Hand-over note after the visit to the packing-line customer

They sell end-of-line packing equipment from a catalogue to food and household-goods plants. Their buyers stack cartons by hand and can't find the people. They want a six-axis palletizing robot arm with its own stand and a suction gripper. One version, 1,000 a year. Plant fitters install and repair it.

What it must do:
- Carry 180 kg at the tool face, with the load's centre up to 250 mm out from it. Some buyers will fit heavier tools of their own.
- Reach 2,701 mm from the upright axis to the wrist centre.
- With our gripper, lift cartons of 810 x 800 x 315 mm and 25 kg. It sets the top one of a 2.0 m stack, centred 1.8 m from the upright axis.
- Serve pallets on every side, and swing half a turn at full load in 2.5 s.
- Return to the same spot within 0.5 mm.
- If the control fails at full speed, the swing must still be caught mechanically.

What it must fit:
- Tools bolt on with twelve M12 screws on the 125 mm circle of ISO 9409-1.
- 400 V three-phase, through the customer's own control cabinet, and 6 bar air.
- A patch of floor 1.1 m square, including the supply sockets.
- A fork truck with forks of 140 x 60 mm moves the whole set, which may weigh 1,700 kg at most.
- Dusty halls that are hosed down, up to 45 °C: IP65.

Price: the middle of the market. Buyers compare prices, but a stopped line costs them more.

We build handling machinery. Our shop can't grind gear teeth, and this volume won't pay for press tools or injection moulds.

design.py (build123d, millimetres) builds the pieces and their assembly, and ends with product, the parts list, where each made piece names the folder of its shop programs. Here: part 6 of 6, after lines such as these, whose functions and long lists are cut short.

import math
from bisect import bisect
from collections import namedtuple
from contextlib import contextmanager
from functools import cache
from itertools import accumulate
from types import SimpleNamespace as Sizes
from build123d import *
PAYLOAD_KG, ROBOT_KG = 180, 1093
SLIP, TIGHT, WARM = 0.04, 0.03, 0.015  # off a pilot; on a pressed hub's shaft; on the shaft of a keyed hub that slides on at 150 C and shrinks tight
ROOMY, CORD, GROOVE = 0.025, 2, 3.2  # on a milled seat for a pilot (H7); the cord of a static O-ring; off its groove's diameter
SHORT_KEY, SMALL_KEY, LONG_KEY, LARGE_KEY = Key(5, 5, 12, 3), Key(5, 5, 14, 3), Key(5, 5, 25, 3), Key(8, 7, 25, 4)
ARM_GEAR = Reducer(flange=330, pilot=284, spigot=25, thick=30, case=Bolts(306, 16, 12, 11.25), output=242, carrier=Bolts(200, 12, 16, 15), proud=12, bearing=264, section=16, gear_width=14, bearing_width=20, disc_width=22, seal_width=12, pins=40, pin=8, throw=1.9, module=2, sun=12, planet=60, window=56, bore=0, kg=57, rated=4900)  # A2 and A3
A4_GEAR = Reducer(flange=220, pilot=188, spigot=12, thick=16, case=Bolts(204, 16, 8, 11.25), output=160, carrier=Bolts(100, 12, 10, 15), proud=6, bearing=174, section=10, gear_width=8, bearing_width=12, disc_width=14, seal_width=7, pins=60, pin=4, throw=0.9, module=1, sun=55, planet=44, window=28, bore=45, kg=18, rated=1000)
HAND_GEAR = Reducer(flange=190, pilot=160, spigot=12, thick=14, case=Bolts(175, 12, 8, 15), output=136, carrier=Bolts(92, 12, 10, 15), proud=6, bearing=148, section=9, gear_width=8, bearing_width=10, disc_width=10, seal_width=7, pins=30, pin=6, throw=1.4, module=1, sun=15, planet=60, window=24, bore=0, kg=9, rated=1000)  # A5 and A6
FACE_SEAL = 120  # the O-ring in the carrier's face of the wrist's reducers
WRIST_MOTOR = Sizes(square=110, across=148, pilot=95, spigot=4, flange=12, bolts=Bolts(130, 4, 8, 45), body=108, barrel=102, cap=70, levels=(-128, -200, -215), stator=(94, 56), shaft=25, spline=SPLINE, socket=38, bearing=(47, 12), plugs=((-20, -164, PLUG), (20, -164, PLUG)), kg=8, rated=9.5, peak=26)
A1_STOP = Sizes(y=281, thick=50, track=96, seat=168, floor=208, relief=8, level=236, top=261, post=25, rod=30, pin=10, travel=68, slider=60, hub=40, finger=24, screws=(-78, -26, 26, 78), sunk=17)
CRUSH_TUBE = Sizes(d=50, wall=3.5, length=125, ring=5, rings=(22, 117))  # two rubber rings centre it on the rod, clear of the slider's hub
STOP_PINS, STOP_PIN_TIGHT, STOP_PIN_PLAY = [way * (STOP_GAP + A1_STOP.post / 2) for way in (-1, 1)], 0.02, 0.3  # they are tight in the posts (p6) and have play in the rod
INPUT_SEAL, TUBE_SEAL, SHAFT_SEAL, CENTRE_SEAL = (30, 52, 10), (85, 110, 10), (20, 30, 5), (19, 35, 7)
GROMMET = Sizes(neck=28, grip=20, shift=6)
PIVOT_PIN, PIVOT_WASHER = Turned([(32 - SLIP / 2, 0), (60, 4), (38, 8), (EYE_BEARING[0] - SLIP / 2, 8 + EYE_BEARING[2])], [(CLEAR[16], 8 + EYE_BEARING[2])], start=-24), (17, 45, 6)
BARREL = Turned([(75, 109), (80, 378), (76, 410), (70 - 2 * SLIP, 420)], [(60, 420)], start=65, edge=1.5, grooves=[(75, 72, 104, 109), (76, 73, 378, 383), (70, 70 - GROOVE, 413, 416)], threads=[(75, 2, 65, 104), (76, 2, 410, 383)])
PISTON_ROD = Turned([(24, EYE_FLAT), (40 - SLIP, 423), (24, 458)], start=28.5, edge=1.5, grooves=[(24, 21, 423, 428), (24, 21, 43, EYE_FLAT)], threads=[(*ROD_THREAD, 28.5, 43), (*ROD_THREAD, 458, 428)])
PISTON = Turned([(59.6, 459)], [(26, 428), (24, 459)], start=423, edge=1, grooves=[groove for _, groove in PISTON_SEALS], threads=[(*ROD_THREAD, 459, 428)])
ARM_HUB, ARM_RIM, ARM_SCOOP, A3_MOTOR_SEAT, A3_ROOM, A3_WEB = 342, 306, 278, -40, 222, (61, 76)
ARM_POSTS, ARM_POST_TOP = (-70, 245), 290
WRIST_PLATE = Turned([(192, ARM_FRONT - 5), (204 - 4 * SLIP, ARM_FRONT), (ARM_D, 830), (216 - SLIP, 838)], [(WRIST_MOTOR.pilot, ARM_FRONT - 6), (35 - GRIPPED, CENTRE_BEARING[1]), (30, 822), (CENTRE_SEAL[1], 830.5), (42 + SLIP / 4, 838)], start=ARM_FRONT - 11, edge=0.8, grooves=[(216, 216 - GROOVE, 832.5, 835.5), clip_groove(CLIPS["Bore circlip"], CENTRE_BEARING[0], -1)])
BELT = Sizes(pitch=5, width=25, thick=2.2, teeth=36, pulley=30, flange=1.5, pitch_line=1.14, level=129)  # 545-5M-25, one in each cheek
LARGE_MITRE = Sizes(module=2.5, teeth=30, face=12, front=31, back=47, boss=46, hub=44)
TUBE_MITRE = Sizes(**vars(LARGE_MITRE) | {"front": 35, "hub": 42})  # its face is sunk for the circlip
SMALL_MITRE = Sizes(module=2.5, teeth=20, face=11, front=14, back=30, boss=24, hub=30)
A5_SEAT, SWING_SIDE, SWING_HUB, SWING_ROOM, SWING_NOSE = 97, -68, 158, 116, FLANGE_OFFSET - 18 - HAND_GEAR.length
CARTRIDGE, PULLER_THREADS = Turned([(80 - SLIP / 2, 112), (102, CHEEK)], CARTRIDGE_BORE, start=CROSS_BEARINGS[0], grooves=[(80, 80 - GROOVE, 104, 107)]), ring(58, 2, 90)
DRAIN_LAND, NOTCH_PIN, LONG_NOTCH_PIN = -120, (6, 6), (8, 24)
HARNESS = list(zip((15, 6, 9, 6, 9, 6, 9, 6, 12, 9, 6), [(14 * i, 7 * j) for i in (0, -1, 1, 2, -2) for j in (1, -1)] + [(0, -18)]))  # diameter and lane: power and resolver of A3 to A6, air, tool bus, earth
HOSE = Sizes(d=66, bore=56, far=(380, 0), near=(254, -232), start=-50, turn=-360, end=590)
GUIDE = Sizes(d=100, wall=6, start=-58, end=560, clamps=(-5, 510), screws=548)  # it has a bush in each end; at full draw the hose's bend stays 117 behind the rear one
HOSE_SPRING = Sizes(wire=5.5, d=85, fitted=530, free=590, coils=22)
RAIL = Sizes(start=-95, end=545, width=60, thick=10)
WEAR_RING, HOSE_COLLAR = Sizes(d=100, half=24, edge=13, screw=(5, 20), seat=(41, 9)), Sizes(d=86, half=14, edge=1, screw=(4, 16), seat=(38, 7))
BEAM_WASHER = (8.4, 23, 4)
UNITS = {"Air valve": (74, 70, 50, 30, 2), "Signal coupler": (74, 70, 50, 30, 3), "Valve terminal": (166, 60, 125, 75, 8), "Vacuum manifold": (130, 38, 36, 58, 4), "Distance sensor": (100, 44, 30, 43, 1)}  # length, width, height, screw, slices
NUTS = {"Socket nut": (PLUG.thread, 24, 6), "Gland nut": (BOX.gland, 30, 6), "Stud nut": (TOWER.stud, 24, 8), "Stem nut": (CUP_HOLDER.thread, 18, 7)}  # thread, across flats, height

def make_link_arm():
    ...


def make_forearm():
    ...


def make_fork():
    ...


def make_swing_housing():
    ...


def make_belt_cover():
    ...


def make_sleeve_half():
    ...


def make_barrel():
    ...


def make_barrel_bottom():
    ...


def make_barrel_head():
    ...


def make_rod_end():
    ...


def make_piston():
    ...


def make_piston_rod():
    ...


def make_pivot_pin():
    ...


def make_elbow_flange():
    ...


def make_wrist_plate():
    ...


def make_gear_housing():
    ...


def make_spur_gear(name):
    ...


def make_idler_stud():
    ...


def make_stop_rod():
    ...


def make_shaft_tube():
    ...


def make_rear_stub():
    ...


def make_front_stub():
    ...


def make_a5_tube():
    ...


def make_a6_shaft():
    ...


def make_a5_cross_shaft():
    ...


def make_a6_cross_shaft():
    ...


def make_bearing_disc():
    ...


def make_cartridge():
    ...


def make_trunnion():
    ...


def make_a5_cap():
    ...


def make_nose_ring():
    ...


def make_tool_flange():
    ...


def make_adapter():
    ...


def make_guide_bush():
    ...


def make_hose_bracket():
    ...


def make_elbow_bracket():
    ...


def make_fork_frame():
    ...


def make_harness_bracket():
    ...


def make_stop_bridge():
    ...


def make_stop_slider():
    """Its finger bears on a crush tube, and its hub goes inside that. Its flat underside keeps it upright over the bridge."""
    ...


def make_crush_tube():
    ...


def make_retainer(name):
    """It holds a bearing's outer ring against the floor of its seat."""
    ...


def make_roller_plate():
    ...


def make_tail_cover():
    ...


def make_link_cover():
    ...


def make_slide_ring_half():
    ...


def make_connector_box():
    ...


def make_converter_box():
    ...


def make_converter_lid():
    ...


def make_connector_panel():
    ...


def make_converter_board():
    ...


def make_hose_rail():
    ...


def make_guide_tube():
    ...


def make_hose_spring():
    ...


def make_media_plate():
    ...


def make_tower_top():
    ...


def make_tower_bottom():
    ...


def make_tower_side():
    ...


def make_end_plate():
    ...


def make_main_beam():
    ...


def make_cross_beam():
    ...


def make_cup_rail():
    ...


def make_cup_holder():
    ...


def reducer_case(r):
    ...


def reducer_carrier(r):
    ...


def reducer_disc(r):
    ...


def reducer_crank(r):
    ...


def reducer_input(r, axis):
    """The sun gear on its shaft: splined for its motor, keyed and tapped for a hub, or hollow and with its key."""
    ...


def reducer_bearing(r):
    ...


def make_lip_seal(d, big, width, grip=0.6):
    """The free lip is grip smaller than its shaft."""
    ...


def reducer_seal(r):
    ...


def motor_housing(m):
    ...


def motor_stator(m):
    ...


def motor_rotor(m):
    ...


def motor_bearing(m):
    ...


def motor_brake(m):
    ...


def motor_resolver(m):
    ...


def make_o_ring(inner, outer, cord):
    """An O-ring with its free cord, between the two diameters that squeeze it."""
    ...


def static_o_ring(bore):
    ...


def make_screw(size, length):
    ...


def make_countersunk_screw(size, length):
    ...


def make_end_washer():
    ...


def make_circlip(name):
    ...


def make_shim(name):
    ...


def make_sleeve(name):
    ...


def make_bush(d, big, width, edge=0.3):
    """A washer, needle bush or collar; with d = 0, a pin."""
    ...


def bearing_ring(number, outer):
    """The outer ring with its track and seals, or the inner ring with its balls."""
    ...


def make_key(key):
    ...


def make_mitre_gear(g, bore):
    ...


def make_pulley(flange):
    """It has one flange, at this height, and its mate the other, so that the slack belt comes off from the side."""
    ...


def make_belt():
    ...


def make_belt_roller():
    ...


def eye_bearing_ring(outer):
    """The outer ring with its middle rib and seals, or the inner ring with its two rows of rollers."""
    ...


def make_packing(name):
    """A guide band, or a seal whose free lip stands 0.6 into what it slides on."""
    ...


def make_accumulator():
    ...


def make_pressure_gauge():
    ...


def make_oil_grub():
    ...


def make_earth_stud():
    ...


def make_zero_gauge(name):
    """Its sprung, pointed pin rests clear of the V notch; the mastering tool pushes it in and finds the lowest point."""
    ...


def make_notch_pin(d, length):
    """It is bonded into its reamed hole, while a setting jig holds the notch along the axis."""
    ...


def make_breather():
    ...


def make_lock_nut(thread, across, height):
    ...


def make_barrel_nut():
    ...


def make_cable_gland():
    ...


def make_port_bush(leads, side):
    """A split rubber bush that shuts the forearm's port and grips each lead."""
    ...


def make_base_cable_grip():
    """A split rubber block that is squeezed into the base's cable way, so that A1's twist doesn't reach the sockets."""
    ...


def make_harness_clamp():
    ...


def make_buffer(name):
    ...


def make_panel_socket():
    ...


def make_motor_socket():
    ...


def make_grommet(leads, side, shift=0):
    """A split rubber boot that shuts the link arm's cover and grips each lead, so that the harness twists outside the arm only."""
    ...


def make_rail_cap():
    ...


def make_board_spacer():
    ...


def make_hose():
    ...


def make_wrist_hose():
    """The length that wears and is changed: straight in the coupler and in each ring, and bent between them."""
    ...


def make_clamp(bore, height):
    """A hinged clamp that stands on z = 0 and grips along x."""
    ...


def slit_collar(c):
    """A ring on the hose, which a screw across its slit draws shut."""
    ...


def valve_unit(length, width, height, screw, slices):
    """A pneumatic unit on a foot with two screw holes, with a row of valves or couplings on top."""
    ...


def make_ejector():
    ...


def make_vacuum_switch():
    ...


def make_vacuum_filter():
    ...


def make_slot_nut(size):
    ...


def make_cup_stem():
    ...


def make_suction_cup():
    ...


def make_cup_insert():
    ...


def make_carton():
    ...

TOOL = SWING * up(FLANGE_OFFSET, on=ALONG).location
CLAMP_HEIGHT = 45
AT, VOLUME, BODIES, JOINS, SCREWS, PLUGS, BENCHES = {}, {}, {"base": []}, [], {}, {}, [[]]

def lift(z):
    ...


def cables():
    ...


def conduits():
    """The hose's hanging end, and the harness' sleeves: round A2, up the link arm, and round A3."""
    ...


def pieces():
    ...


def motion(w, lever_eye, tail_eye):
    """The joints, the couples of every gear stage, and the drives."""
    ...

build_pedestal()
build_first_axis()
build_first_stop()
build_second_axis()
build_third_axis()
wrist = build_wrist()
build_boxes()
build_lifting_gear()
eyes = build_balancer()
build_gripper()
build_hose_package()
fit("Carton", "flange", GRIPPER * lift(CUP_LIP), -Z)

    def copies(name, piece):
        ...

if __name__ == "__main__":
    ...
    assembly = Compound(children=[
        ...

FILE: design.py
        *copies("Stop dog screw", make_screw(*SCREWS["Stop dog screw"])),  # Stop dog screw
        *copies("Stop bridge", make_stop_bridge()),  # Stop bridge
        *copies("Stop bridge screw", make_screw(*SCREWS["Stop bridge screw"])),  # Stop bridge screw
        *copies("Crush tube", make_crush_tube()),  # Crush tube
        *copies("Centring ring", make_bush(A1_STOP.rod - 0.4, CRUSH_TUBE.d - 2 * CRUSH_TUBE.wall + 0.4, CRUSH_TUBE.ring)),  # Centring ring
        *copies("Stop slider", make_stop_slider()),  # Stop slider
        *copies("Stop rod", make_stop_rod()),  # Stop rod
        *copies("Stop rod pin", make_bush(0, A1_STOP.pin + STOP_PIN_TIGHT, A1_STOP.thick, 1)),  # Stop rod pin
        *copies("Fork frame", make_fork_frame()),  # Fork frame
        *copies("Fork frame screw", make_screw(*SCREWS["Fork frame screw"])),  # Fork frame screw
        *copies("Blanking screw", make_screw(*SCREWS["Blanking screw"])),  # Blanking screw
        *copies("Tab screw", make_screw(*SCREWS["Tab screw"])),  # Tab screw
        *copies("Input seal", make_lip_seal(*INPUT_SEAL)),  # Input seal
        *copies("Arm reducer carrier", reducer_carrier(ARM_GEAR)),  # Arm reducer carrier
        *copies("A2 input gear", reducer_input(ARM_GEAR, "A2")),  # A2 input gear
        *copies("Arm reducer case", reducer_case(ARM_GEAR)),  # Arm reducer case
        *copies("Arm reducer bearing", reducer_bearing(ARM_GEAR)),  # Arm reducer bearing
        *copies("Arm reducer seal", reducer_seal(ARM_GEAR)),  # Arm reducer seal
        *copies("Arm reducer O-ring", static_o_ring(ARM_GEAR.pilot)),  # Arm reducer O-ring
        *copies("Arm reducer crank", reducer_crank(ARM_GEAR)),  # Arm reducer crank
        *copies("Arm reducer disc", reducer_disc(ARM_GEAR)),  # Arm reducer disc
        *copies("Arm case screw", make_screw(*SCREWS["Arm case screw"])),  # Arm case screw
        *copies("Buffer", make_buffer("Buffer")),  # Buffer
        *copies("Link arm", make_link_arm()),  # Link arm
        *copies("Forearm", make_forearm()),  # Forearm
        *copies("A3 input gear", reducer_input(ARM_GEAR, "A3")),  # A3 input gear
        *copies("Elbow case screw", make_screw(*SCREWS["Elbow case screw"])),  # Elbow case screw
        *copies("Elbow buffer", make_buffer("Elbow buffer")),  # Elbow buffer
        *copies("Elbow flange", make_elbow_flange()),  # Elbow flange
        *copies("Elbow O-ring", static_o_ring(A3_ROOM)),  # Elbow O-ring
        *copies("Elbow flange screw", make_screw(*SCREWS["Elbow flange screw"])),  # Elbow flange screw
        *copies("Earth stud", make_earth_stud()),  # Earth stud
        *copies("A2 zero gauge", make_zero_gauge("A2")),  # A2 zero gauge
        *copies("Link cover", make_link_cover()),  # Link cover
        *copies("Link cover screw", make_screw(*SCREWS["Link cover screw"])),  # Link cover screw
        *copies("Harness grommet", make_grommet(HARNESS, 1)),  # Harness grommet

        *copies("Elbow grommet", make_grommet(HARNESS[:-1], -1, GROMMET.shift)),  # Elbow grommet
        *copies("A3 zero gauge", make_zero_gauge("A3")),  # A3 zero gauge
        *copies("Fork", make_fork()),  # Fork
        *copies("Oil grub", make_oil_grub()),  # Oil grub
        *copies("Wrist buffer", make_buffer("Wrist buffer")),  # Wrist buffer
        *copies("Swing housing", make_swing_housing()),  # Swing housing
        *copies("Bearing retainer", make_retainer("Bearing retainer")),  # Bearing retainer
        *copies("Disc retainer", make_retainer("Disc retainer")),  # Disc retainer
        *copies("Retainer screw", make_countersunk_screw(*SCREWS["Retainer screw"])),  # Retainer screw
        *copies("Bearing 6003 outer ring", bearing_ring(6003, outer=True)),  # Bearing 6003 outer ring
        *copies("Bearing 6003 inner ring", bearing_ring(6003, outer=False)),  # Bearing 6003 inner ring
        *copies("Hand reducer carrier", reducer_carrier(HAND_GEAR)),  # Hand reducer carrier
        *copies("A5 input gear", reducer_input(HAND_GEAR, "A5")),  # A5 input gear
        *copies("Hand reducer case", reducer_case(HAND_GEAR)),  # Hand reducer case
        *copies("Hand reducer bearing", reducer_bearing(HAND_GEAR)),  # Hand reducer bearing
        *copies("Hand reducer seal", reducer_seal(HAND_GEAR)),  # Hand reducer seal
        *copies("Hand reducer O-ring", static_o_ring(HAND_GEAR.pilot)),  # Hand reducer O-ring
        *copies("Hand reducer face seal", make_o_ring(FACE_SEAL, FACE_SEAL, CORD)),  # Hand reducer face seal
        *copies("Hand reducer crank", reducer_crank(HAND_GEAR)),  # Hand reducer crank
        *copies("Hand reducer disc", reducer_disc(HAND_GEAR)),  # Hand reducer disc
        *copies("A5 cap", make_a5_cap()),  # A5 cap
        *copies("A5 case screw", make_screw(*SCREWS["A5 case screw"])),  # A5 case screw
        *copies("Small key", make_key(SMALL_KEY)),  # Small key
        *copies("Long key", make_key(LONG_KEY)),  # Long key
        *copies("Short key", make_key(SHORT_KEY)),  # Short key
        *copies("Wrist carrier screw", make_screw(*SCREWS["Wrist carrier screw"])),  # Wrist carrier screw
        *copies("A6 input gear", reducer_input(HAND_GEAR, "A6")),  # A6 input gear
        *copies("Nose ring", make_nose_ring()),  # Nose ring
        *copies("A6 case screw", make_screw(*SCREWS["A6 case screw"])),  # A6 case screw
        *copies("Seal sleeve", make_sleeve("Seal sleeve")),  # Seal sleeve
        *copies("Spacer sleeve", make_sleeve("Spacer sleeve")),  # Spacer sleeve
        *copies("Mitre shim", make_shim("Mitre shim")),  # Mitre shim
        *copies("Shim ring", make_shim("Shim ring")),  # Shim ring
        *copies("Tube shim", make_shim("Tube shim")),  # Tube shim
        *copies("Centre shim", make_shim("Centre shim")),  # Centre shim
        *copies("End washer", make_end_washer()),  # End washer
        *copies("End screw", make_countersunk_screw(*SCREWS["End screw"])),  # End screw
        *copies("Small mitre gear", make_mitre_gear(SMALL_MITRE, 15)),  # Small mitre gear
        *copies("Tool flange", make_tool_flange()),  # Tool flange
        *copies("Tool flange screw", make_screw(*SCREWS["Tool flange screw"])),  # Tool flange screw
        *copies("Tool dowel", make_bush(0, 8, 20)),  # Tool dowel
        *copies("Notch pin", make_notch_pin(*NOTCH_PIN)),  # Notch pin
        *copies("Wrist zero gauge", make_zero_gauge("Wrist")),  # Wrist zero gauge
        *copies("Bearing 6830 outer ring", bearing_ring(6830, outer=True)),  # Bearing 6830 outer ring
        *copies("Bearing 6830 inner ring", bearing_ring(6830, outer=False)),  # Bearing 6830 inner ring
        *copies("Trunnion", make_trunnion()),  # Trunnion
        *copies("Trunnion O-ring", static_o_ring(SWING_ROOM)),  # Trunnion O-ring
        *copies("Shaft seal", make_lip_seal(*SHAFT_SEAL)),  # Shaft seal
        *copies("A6 cross shaft", make_a6_cross_shaft()),  # A6 cross shaft
        *copies("Trunnion screw", make_screw(*SCREWS["Trunnion screw"])),  # Trunnion screw
        *copies("A5 zero gauge", make_zero_gauge("A5")),  # A5 zero gauge
        *copies("Bearing disc", make_bearing_disc()),  # Bearing disc
        *copies("Bearing 6807 outer ring", bearing_ring(6807, outer=True)),  # Bearing 6807 outer ring
        *copies("Bearing 6807 inner ring", bearing_ring(6807, outer=False)),  # Bearing 6807 inner ring
        *copies("A5 tube", make_a5_tube()),  # A5 tube
        *copies("Needle bush", make_bush(17 + SLIP, 23, 12)),  # Needle bush
        *copies("Tube mitre gear", make_mitre_gear(TUBE_MITRE, 32)),  # Tube mitre gear
        *copies("A6 shaft", make_a6_shaft()),  # A6 shaft
        *copies("Cartridge", make_cartridge()),  # Cartridge
        *copies("Cartridge O-ring", static_o_ring(CARTRIDGE.grooves[0][0])),  # Cartridge O-ring
        *copies("Cartridge screw", make_countersunk_screw(*SCREWS["Cartridge screw"])),  # Cartridge screw
        *copies("A5 cross shaft", make_a5_cross_shaft()),  # A5 cross shaft
        *copies("Large mitre gear", make_mitre_gear(LARGE_MITRE, 15)),  # Large mitre gear
        *copies("Roller plate", make_roller_plate()),  # Roller plate
        *copies("Roller plate screw", make_screw(*SCREWS["Roller plate screw"])),  # Roller plate screw
        *copies("Drive pulley", make_pulley(0)),  # Drive pulley
        *copies("Driven pulley", make_pulley(BELT.pulley - BELT.flange)),  # Driven pulley
        *copies("Cheek belt", make_belt()),  # Cheek belt
        *copies("Belt roller", make_belt_roller()),  # Belt roller
        *copies("Roller screw", make_screw(*SCREWS["Roller screw"])),  # Roller screw
        *copies("Belt cover", make_belt_cover()),  # Belt cover
        *copies("Belt cover screw", make_screw(*SCREWS["Belt cover screw"])),  # Belt cover screw
        *copies("A4 reducer carrier", reducer_carrier(A4_GEAR)),  # A4 reducer carrier
        *copies("A4 input gear", reducer_input(A4_GEAR, "A4")),  # A4 input gear
        *copies("A4 reducer case", reducer_case(A4_GEAR)),  # A4 reducer case
        *copies("A4 reducer bearing", reducer_bearing(A4_GEAR)),  # A4 reducer bearing
        *copies("A4 reducer seal", reducer_seal(A4_GEAR)),  # A4 reducer seal
        *copies("A4 reducer O-ring", static_o_ring(A4_GEAR.pilot)),  # A4 reducer O-ring
        *copies("A4 reducer face seal", make_o_ring(FACE_SEAL, FACE_SEAL, CORD)),  # A4 reducer face seal
        *copies("A4 reducer crank", reducer_crank(A4_GEAR)),  # A4 reducer crank
        *copies("A4 reducer disc", reducer_disc(A4_GEAR)),  # A4 reducer disc
        *copies("A4 case screw", make_screw(*SCREWS["A4 case screw"])),  # A4 case screw
        *copies("Gear housing", make_gear_housing()),  # Gear housing
        *copies("A4 carrier screw", make_screw(*SCREWS["A4 carrier screw"])),  # A4 carrier screw
        *copies("A4 wheel", make_spur_gear("A4 wheel")),  # A4 wheel
        *copies("A5 wheel", make_spur_gear("A5 wheel")),  # A5 wheel
        *copies("Wrist plate", make_wrist_plate()),  # Wrist plate
        *copies("Wrist O-ring", static_o_ring(WRIST_PLATE.grooves[0][0])),  # Wrist O-ring
        *copies("Centre seal", make_lip_seal(*CENTRE_SEAL)),  # Centre seal
        *copies("Idler stud", make_idler_stud()),  # Idler stud
        *copies("Idler gear", make_spur_gear("Idler gear")),  # Idler gear
        *copies("Thrust washer", make_bush(17.1, 30, 1, 0)),  # Thrust washer
        *copies("Bearing 6806 outer ring", bearing_ring(6806, outer=True)),  # Bearing 6806 outer ring
        *copies("Bearing 6806 inner ring", bearing_ring(6806, outer=False)),  # Bearing 6806 inner ring
        *copies("Shaft tube", make_shaft_tube()),  # Shaft tube
        *copies("Front stub", make_front_stub()),  # Front stub
        *copies("Rear stub", make_rear_stub()),  # Rear stub
        *copies("Wrist pinion", make_spur_gear("Wrist pinion")),  # Wrist pinion
        *copies("Bearing 6002 outer ring", bearing_ring(6002, outer=True)),  # Bearing 6002 outer ring
        *copies("Bearing 6002 inner ring", bearing_ring(6002, outer=False)),  # Bearing 6002 inner ring
        *copies("Pinion circlip", make_circlip("Pinion circlip")),  # Pinion circlip
        *copies("Shaft circlip", make_circlip("Shaft circlip")),  # Shaft circlip
        *copies("Tube circlip", make_circlip("Tube circlip")),  # Tube circlip
        *copies("Bore circlip", make_circlip("Bore circlip")),  # Bore circlip
        *copies("Wrist plate screw", make_screw(*SCREWS["Wrist plate screw"])),  # Wrist plate screw
        *copies("Wrist motor stator", motor_stator(WRIST_MOTOR)),  # Wrist motor stator
        *copies("Wrist motor rotor", motor_rotor(WRIST_MOTOR)),  # Wrist motor rotor
        *copies("Wrist motor housing", motor_housing(WRIST_MOTOR)),  # Wrist motor housing
        *copies("Wrist motor brake", motor_brake(WRIST_MOTOR)),  # Wrist motor brake
        *copies("Wrist motor resolver", motor_resolver(WRIST_MOTOR)),  # Wrist motor resolver
        *copies("Wrist motor bearing", motor_bearing(WRIST_MOTOR)),  # Wrist motor bearing
        *copies("Wrist motor O-ring", make_o_ring(WRIST_MOTOR.pilot - 2.5, WRIST_MOTOR.pilot, 1.5)),  # Wrist motor O-ring
        *copies("Wrist motor screw", make_screw(*SCREWS["Wrist motor screw"])),  # Wrist motor screw
        *copies("Wrist screw", make_screw(*SCREWS["Wrist screw"])),  # Wrist screw
        *copies("Slide ring half", make_slide_ring_half()),  # Slide ring half
        *copies("Sleeve half", make_sleeve_half()),  # Sleeve half
        *copies("Sleeve screw", make_screw(*SCREWS["Sleeve screw"])),  # Sleeve screw
        *copies("Slide ring screw", make_screw(*SCREWS["Slide ring screw"])),  # Slide ring screw
        *copies("Base cable grip", make_base_cable_grip()),  # Base cable grip
        *copies("Connector box", make_connector_box()),  # Connector box
        *copies("Connector panel", make_connector_panel()),  # Connector panel
        *copies("Motor socket", make_motor_socket()),  # Motor socket
        *copies("Socket screw", make_screw(*SCREWS["Socket screw"])),  # Socket screw
        *copies("Panel socket", make_panel_socket()),  # Panel socket
        *copies("Socket nut", make_lock_nut(*NUTS["Socket nut"])),  # Socket nut
        *copies("Air inlet", make_panel_socket()),  # Air inlet
        *copies("Box screw", make_screw(*SCREWS["Box screw"])),  # Box screw
        *copies("Harness bracket", make_harness_bracket()),  # Harness bracket
        *copies("Harness clamp", make_harness_clamp()),  # Harness clamp
        *copies("Harness clamp screw", make_screw(*SCREWS["Harness clamp screw"])),  # Harness clamp screw
        *copies("Tail cover", make_tail_cover()),  # Tail cover
        *copies("Tail cover screw", make_screw(*SCREWS["Tail cover screw"])),  # Tail cover screw
        *copies("Board spacer", make_board_spacer()),  # Board spacer
        *copies("Converter board", make_converter_board()),  # Converter board
        *copies("Board screw", make_screw(*SCREWS["Board screw"])),  # Board screw
        *copies("Converter box", make_converter_box()),  # Converter box
        *copies("Cable gland", make_cable_gland()),  # Cable gland
        *copies("Gland nut", make_lock_nut(*NUTS["Gland nut"])),  # Gland nut
        *copies("Blanking pin", make_bush(0, 6.2, 16)),  # Blanking pin
        *copies("Converter lid", make_converter_lid()),  # Converter lid
        *copies("Pivot pin", make_pivot_pin()),  # Pivot pin
        *copies("Barrel head", make_barrel_head()),  # Barrel head
        *copies("Rod guide band", make_packing("Rod guide band")),  # Rod guide band
        *copies("Rod step seal", make_packing("Rod step seal")),  # Rod step seal
        *copies("Rod seal", make_packing("Rod seal")),  # Rod seal
        *copies("Wiper", make_packing("Wiper")),  # Wiper
        *copies("Piston rod", make_piston_rod()),  # Piston rod
        *copies("Piston O-ring", make_o_ring(PISTON_ROD.grooves[0][1], PISTON.inside[0][0], 3)),  # Piston O-ring
        *copies("Piston", make_piston()),  # Piston
        *copies("Piston step seal", make_packing("Piston step seal")),  # Piston step seal
        *copies("Piston seal", make_packing("Piston seal")),  # Piston seal
        *copies("Piston guide band", make_packing("Piston guide band")),  # Piston guide band
        *copies("Barrel", make_barrel()),  # Barrel
        *copies("Barrel O-ring", static_o_ring(BARREL.grooves[2][0])),  # Barrel O-ring
        *copies("Barrel nut", make_barrel_nut()),  # Barrel nut
        *copies("Barrel bottom", make_barrel_bottom()),  # Barrel bottom
        *copies("Breather", make_breather()),  # Breather
        *copies("Rod end", make_rod_end()),  # Rod end
        *copies("Eye bearing outer ring", eye_bearing_ring(outer=True)),  # Eye bearing outer ring
        *copies("Eye bearing inner ring", eye_bearing_ring(outer=False)),  # Eye bearing inner ring
        *copies("Accumulator", make_accumulator()),  # Accumulator
        *copies("Pressure gauge", make_pressure_gauge()),  # Pressure gauge
        *copies("Pivot washer", make_bush(*PIVOT_WASHER)),  # Pivot washer
        *copies("Pivot screw", make_screw(*SCREWS["Pivot screw"])),  # Pivot screw
        *copies("Adapter", make_adapter()),  # Adapter
        *copies("Adapter screw", make_screw(*SCREWS["Adapter screw"])),  # Adapter screw
        *copies("Cross beam", make_cross_beam()),  # Cross beam
        *copies("Slot nut M8", make_slot_nut(8)),  # Slot nut M8
        *copies("Slot nut M5", make_slot_nut(5)),  # Slot nut M5
        *copies("Vacuum manifold", valve_unit(*UNITS["Vacuum manifold"])),  # Vacuum manifold
        *copies("Unit screw 16", make_screw(*SCREWS["Unit screw 16"])),  # Unit screw 16
        *copies("Cup rail", make_cup_rail()),  # Cup rail
        *copies("Rail cap", make_rail_cap()),  # Rail cap
        *copies("Cup holder", make_cup_holder()),  # Cup holder
        *copies("Holder screw", make_screw(*SCREWS["Holder screw"])),  # Holder screw
        *copies("Cup stem", make_cup_stem()),  # Cup stem
        *copies("Stem nut", make_lock_nut(*NUTS["Stem nut"])),  # Stem nut
        *copies("Suction cup", make_suction_cup()),  # Suction cup
        *copies("Cup insert", make_cup_insert()),  # Cup insert
        *copies("Beam washer", make_bush(*BEAM_WASHER)),  # Beam washer
        *copies("Beam screw", make_screw(*SCREWS["Beam screw"])),  # Beam screw
        *copies("Main beam", make_main_beam()),  # Main beam
        *copies("Tower bottom", make_tower_bottom()),  # Tower bottom
        *copies("Tower foot screw", make_screw(*SCREWS["Tower foot screw"])),  # Tower foot screw
        *copies("Valve terminal", valve_unit(*UNITS["Valve terminal"])),  # Valve terminal
        *copies("Tower side", make_tower_side()),  # Tower side
        *copies("Ejector", make_ejector()),  # Ejector
        *copies("Vacuum switch", make_vacuum_switch()),  # Vacuum switch
        *copies("Stud nut", make_lock_nut(*NUTS["Stud nut"])),  # Stud nut
        *copies("Vacuum filter", make_vacuum_filter()),  # Vacuum filter
        *copies("End plate", make_end_plate()),  # End plate
        *copies("End plate screw", make_screw(*SCREWS["End plate screw"])),  # End plate screw
        *copies("Distance sensor", valve_unit(*UNITS["Distance sensor"])),  # Distance sensor
        *copies("Unit screw 12", make_screw(*SCREWS["Unit screw 12"])),  # Unit screw 12
        *copies("Tower screw", make_screw(*SCREWS["Tower screw"])),  # Tower screw
        *copies("Tower top", make_tower_top()),  # Tower top
        *copies("Hose bracket", make_hose_bracket()),  # Hose bracket
        *copies("Bracket screw", make_screw(*SCREWS["Bracket screw"])),  # Bracket screw
        *copies("Hose clamp", make_clamp(HOSE.d, CLAMP_HEIGHT)),  # Hose clamp
        *copies("Clamp screw", make_screw(*SCREWS["Clamp screw"])),  # Clamp screw
        *copies("Gripper screw", make_screw(*SCREWS["Gripper screw"])),  # Gripper screw
        *copies("Far port bush", make_port_bush((0, 1, 6, 7, 8, 9), 1)),  # Far port bush
        *copies("Near port bush", make_port_bush((0, 1, 8, 9), -1)),  # Near port bush
        *copies("Media plate", make_media_plate()),  # Media plate
        *copies("Media plate screw", make_screw(*SCREWS["Media plate screw"])),  # Media plate screw
        *copies("Air valve", valve_unit(*UNITS["Air valve"])),  # Air valve
        *copies("Signal coupler", valve_unit(*UNITS["Signal coupler"])),  # Signal coupler
        *copies("Hose rail", make_hose_rail()),  # Hose rail
        *copies("Guide clamp", make_clamp(GUIDE.d, HOSE.far[0] - ARM_POST_TOP - RAIL.thick)),  # Guide clamp
        *copies("Guide clamp screw", make_screw(*SCREWS["Guide clamp screw"])),  # Guide clamp screw
        *copies("Rail screw", make_screw(*SCREWS["Rail screw"])),  # Rail screw
        *copies("Guide tube", make_guide_tube()),  # Guide tube
        *copies("Elbow bracket", make_elbow_bracket()),  # Elbow bracket
        *copies("Hose", make_hose()),  # Hose
        *copies("Hose collar", slit_collar(HOSE_COLLAR)),  # Hose collar
        *copies("Collar screw", make_screw(*SCREWS["Collar screw"])),  # Collar screw
        *copies("Hose spring", make_hose_spring()),  # Hose spring
        *copies("Guide bush", make_guide_bush()),  # Guide bush
        *copies("Guide bush screw", make_screw(*SCREWS["Guide bush screw"])),  # Guide bush screw
        *copies("Wrist hose", make_wrist_hose()),  # Wrist hose
        *copies("Wear ring", slit_collar(WEAR_RING)),  # Wear ring
        *copies("Wear ring screw", make_screw(*SCREWS["Wear ring screw"])),  # Wear ring screw
        *copies("Carton", make_carton()),  # Carton
    ])

    product = {
        "name": "Six-axis palletizing robot with suction gripper",
        "yearly": 1000,
        "pieces": pieces(),
        "bodies": BODIES,
        "joins": JOINS,
        **motion(wrist, *eyes),
        "tools": [{"on": "Tool flange-1", "at": TOOL.position, "payload_kg": PAYLOAD_KG}],
        # The cabinet is left out. Its rails end at the connector box of the base:
        #   400 V motor phases from six fused amplifiers: 20 A, 54 A at peak, to A1 to A3 (cables 1, 3, 5, of 6 mm2; plugs of 70 A);
        #     8 A, 22 A at peak, to A4 to A6 (7, 9, 11, of 1.5 mm2; plugs of 30 A);
        #   earth to the base's stud, in each of those cables to the motors on column and forearm, and from the column to the link arm (21);
        #   24 V 6 A from the brake outputs, on a pair in each motor cable; the two-channel stop circuit cuts amplifiers and brakes, which then close;
        #   24 V 1 A and the data bus (cable 13) to the converter board, which tracks all six resolvers at once and reads the thermistors, by cables 2, 4, 6, 8, 10 and 12,
        #     and serves the sockets of the mastering tool and the reference switch (18, 19);
        #   24 V 2 A and the tool bus (cable 15) to the coupler on the forearm, to the air valve (20), and on (17) to the valve terminal,
        #     which serves the vacuum switches (25, 30) and the distance sensors (26, 31);
        #   air at 6 bar (14) to the valve on the forearm, and on (16) to valve terminal, ejectors, filters, manifolds and cups.
        "cables": cables() + conduits(),
        "springs": [{"copy": "Hose spring-1", "from": ["forearm", AT["Hose spring"][0].position], "to": ["forearm", (AT["Hose spring"][0] * lift(HOSE_SPRING.fitted)).position]}],
        "order": BENCHES[0],
        "mounted": ["Pedestal foot-1"],
        "stands": False,
        "show": [
            {"move": {"A1": 0, "A2": 10, "A3": -35, "A4": 0, "A5": 25, "A6": 0}, "seconds": 1},
            {"move": {"A1": -100, "A2": 10, "A3": -35, "A4": 0, "A5": 25, "A6": 90}, "seconds": 1.5},
            {"move": {"A1": -100, "A2": 50, "A3": -25, "A4": 0, "A5": -25, "A6": 90}, "seconds": 1.2},
            {"move": {"A1": -50, "A2": -20, "A3": -25, "A4": 30, "A5": 10, "A6": 45}, "seconds": 1.5},
            {"move": {"A1": 0, "A2": 0, "A3": 0, "A4": 0, "A5": 0, "A6": 0}, "seconds": 1.2},
        ],
        # The joints of the boxes, the belt covers and the wrist plate get liquid sealant, which isn't drawn
        "spec": {"grams": 1000 * (ROBOT_KG + 360 + 45 + 12), "volts": 400, "ip": 65},
    }
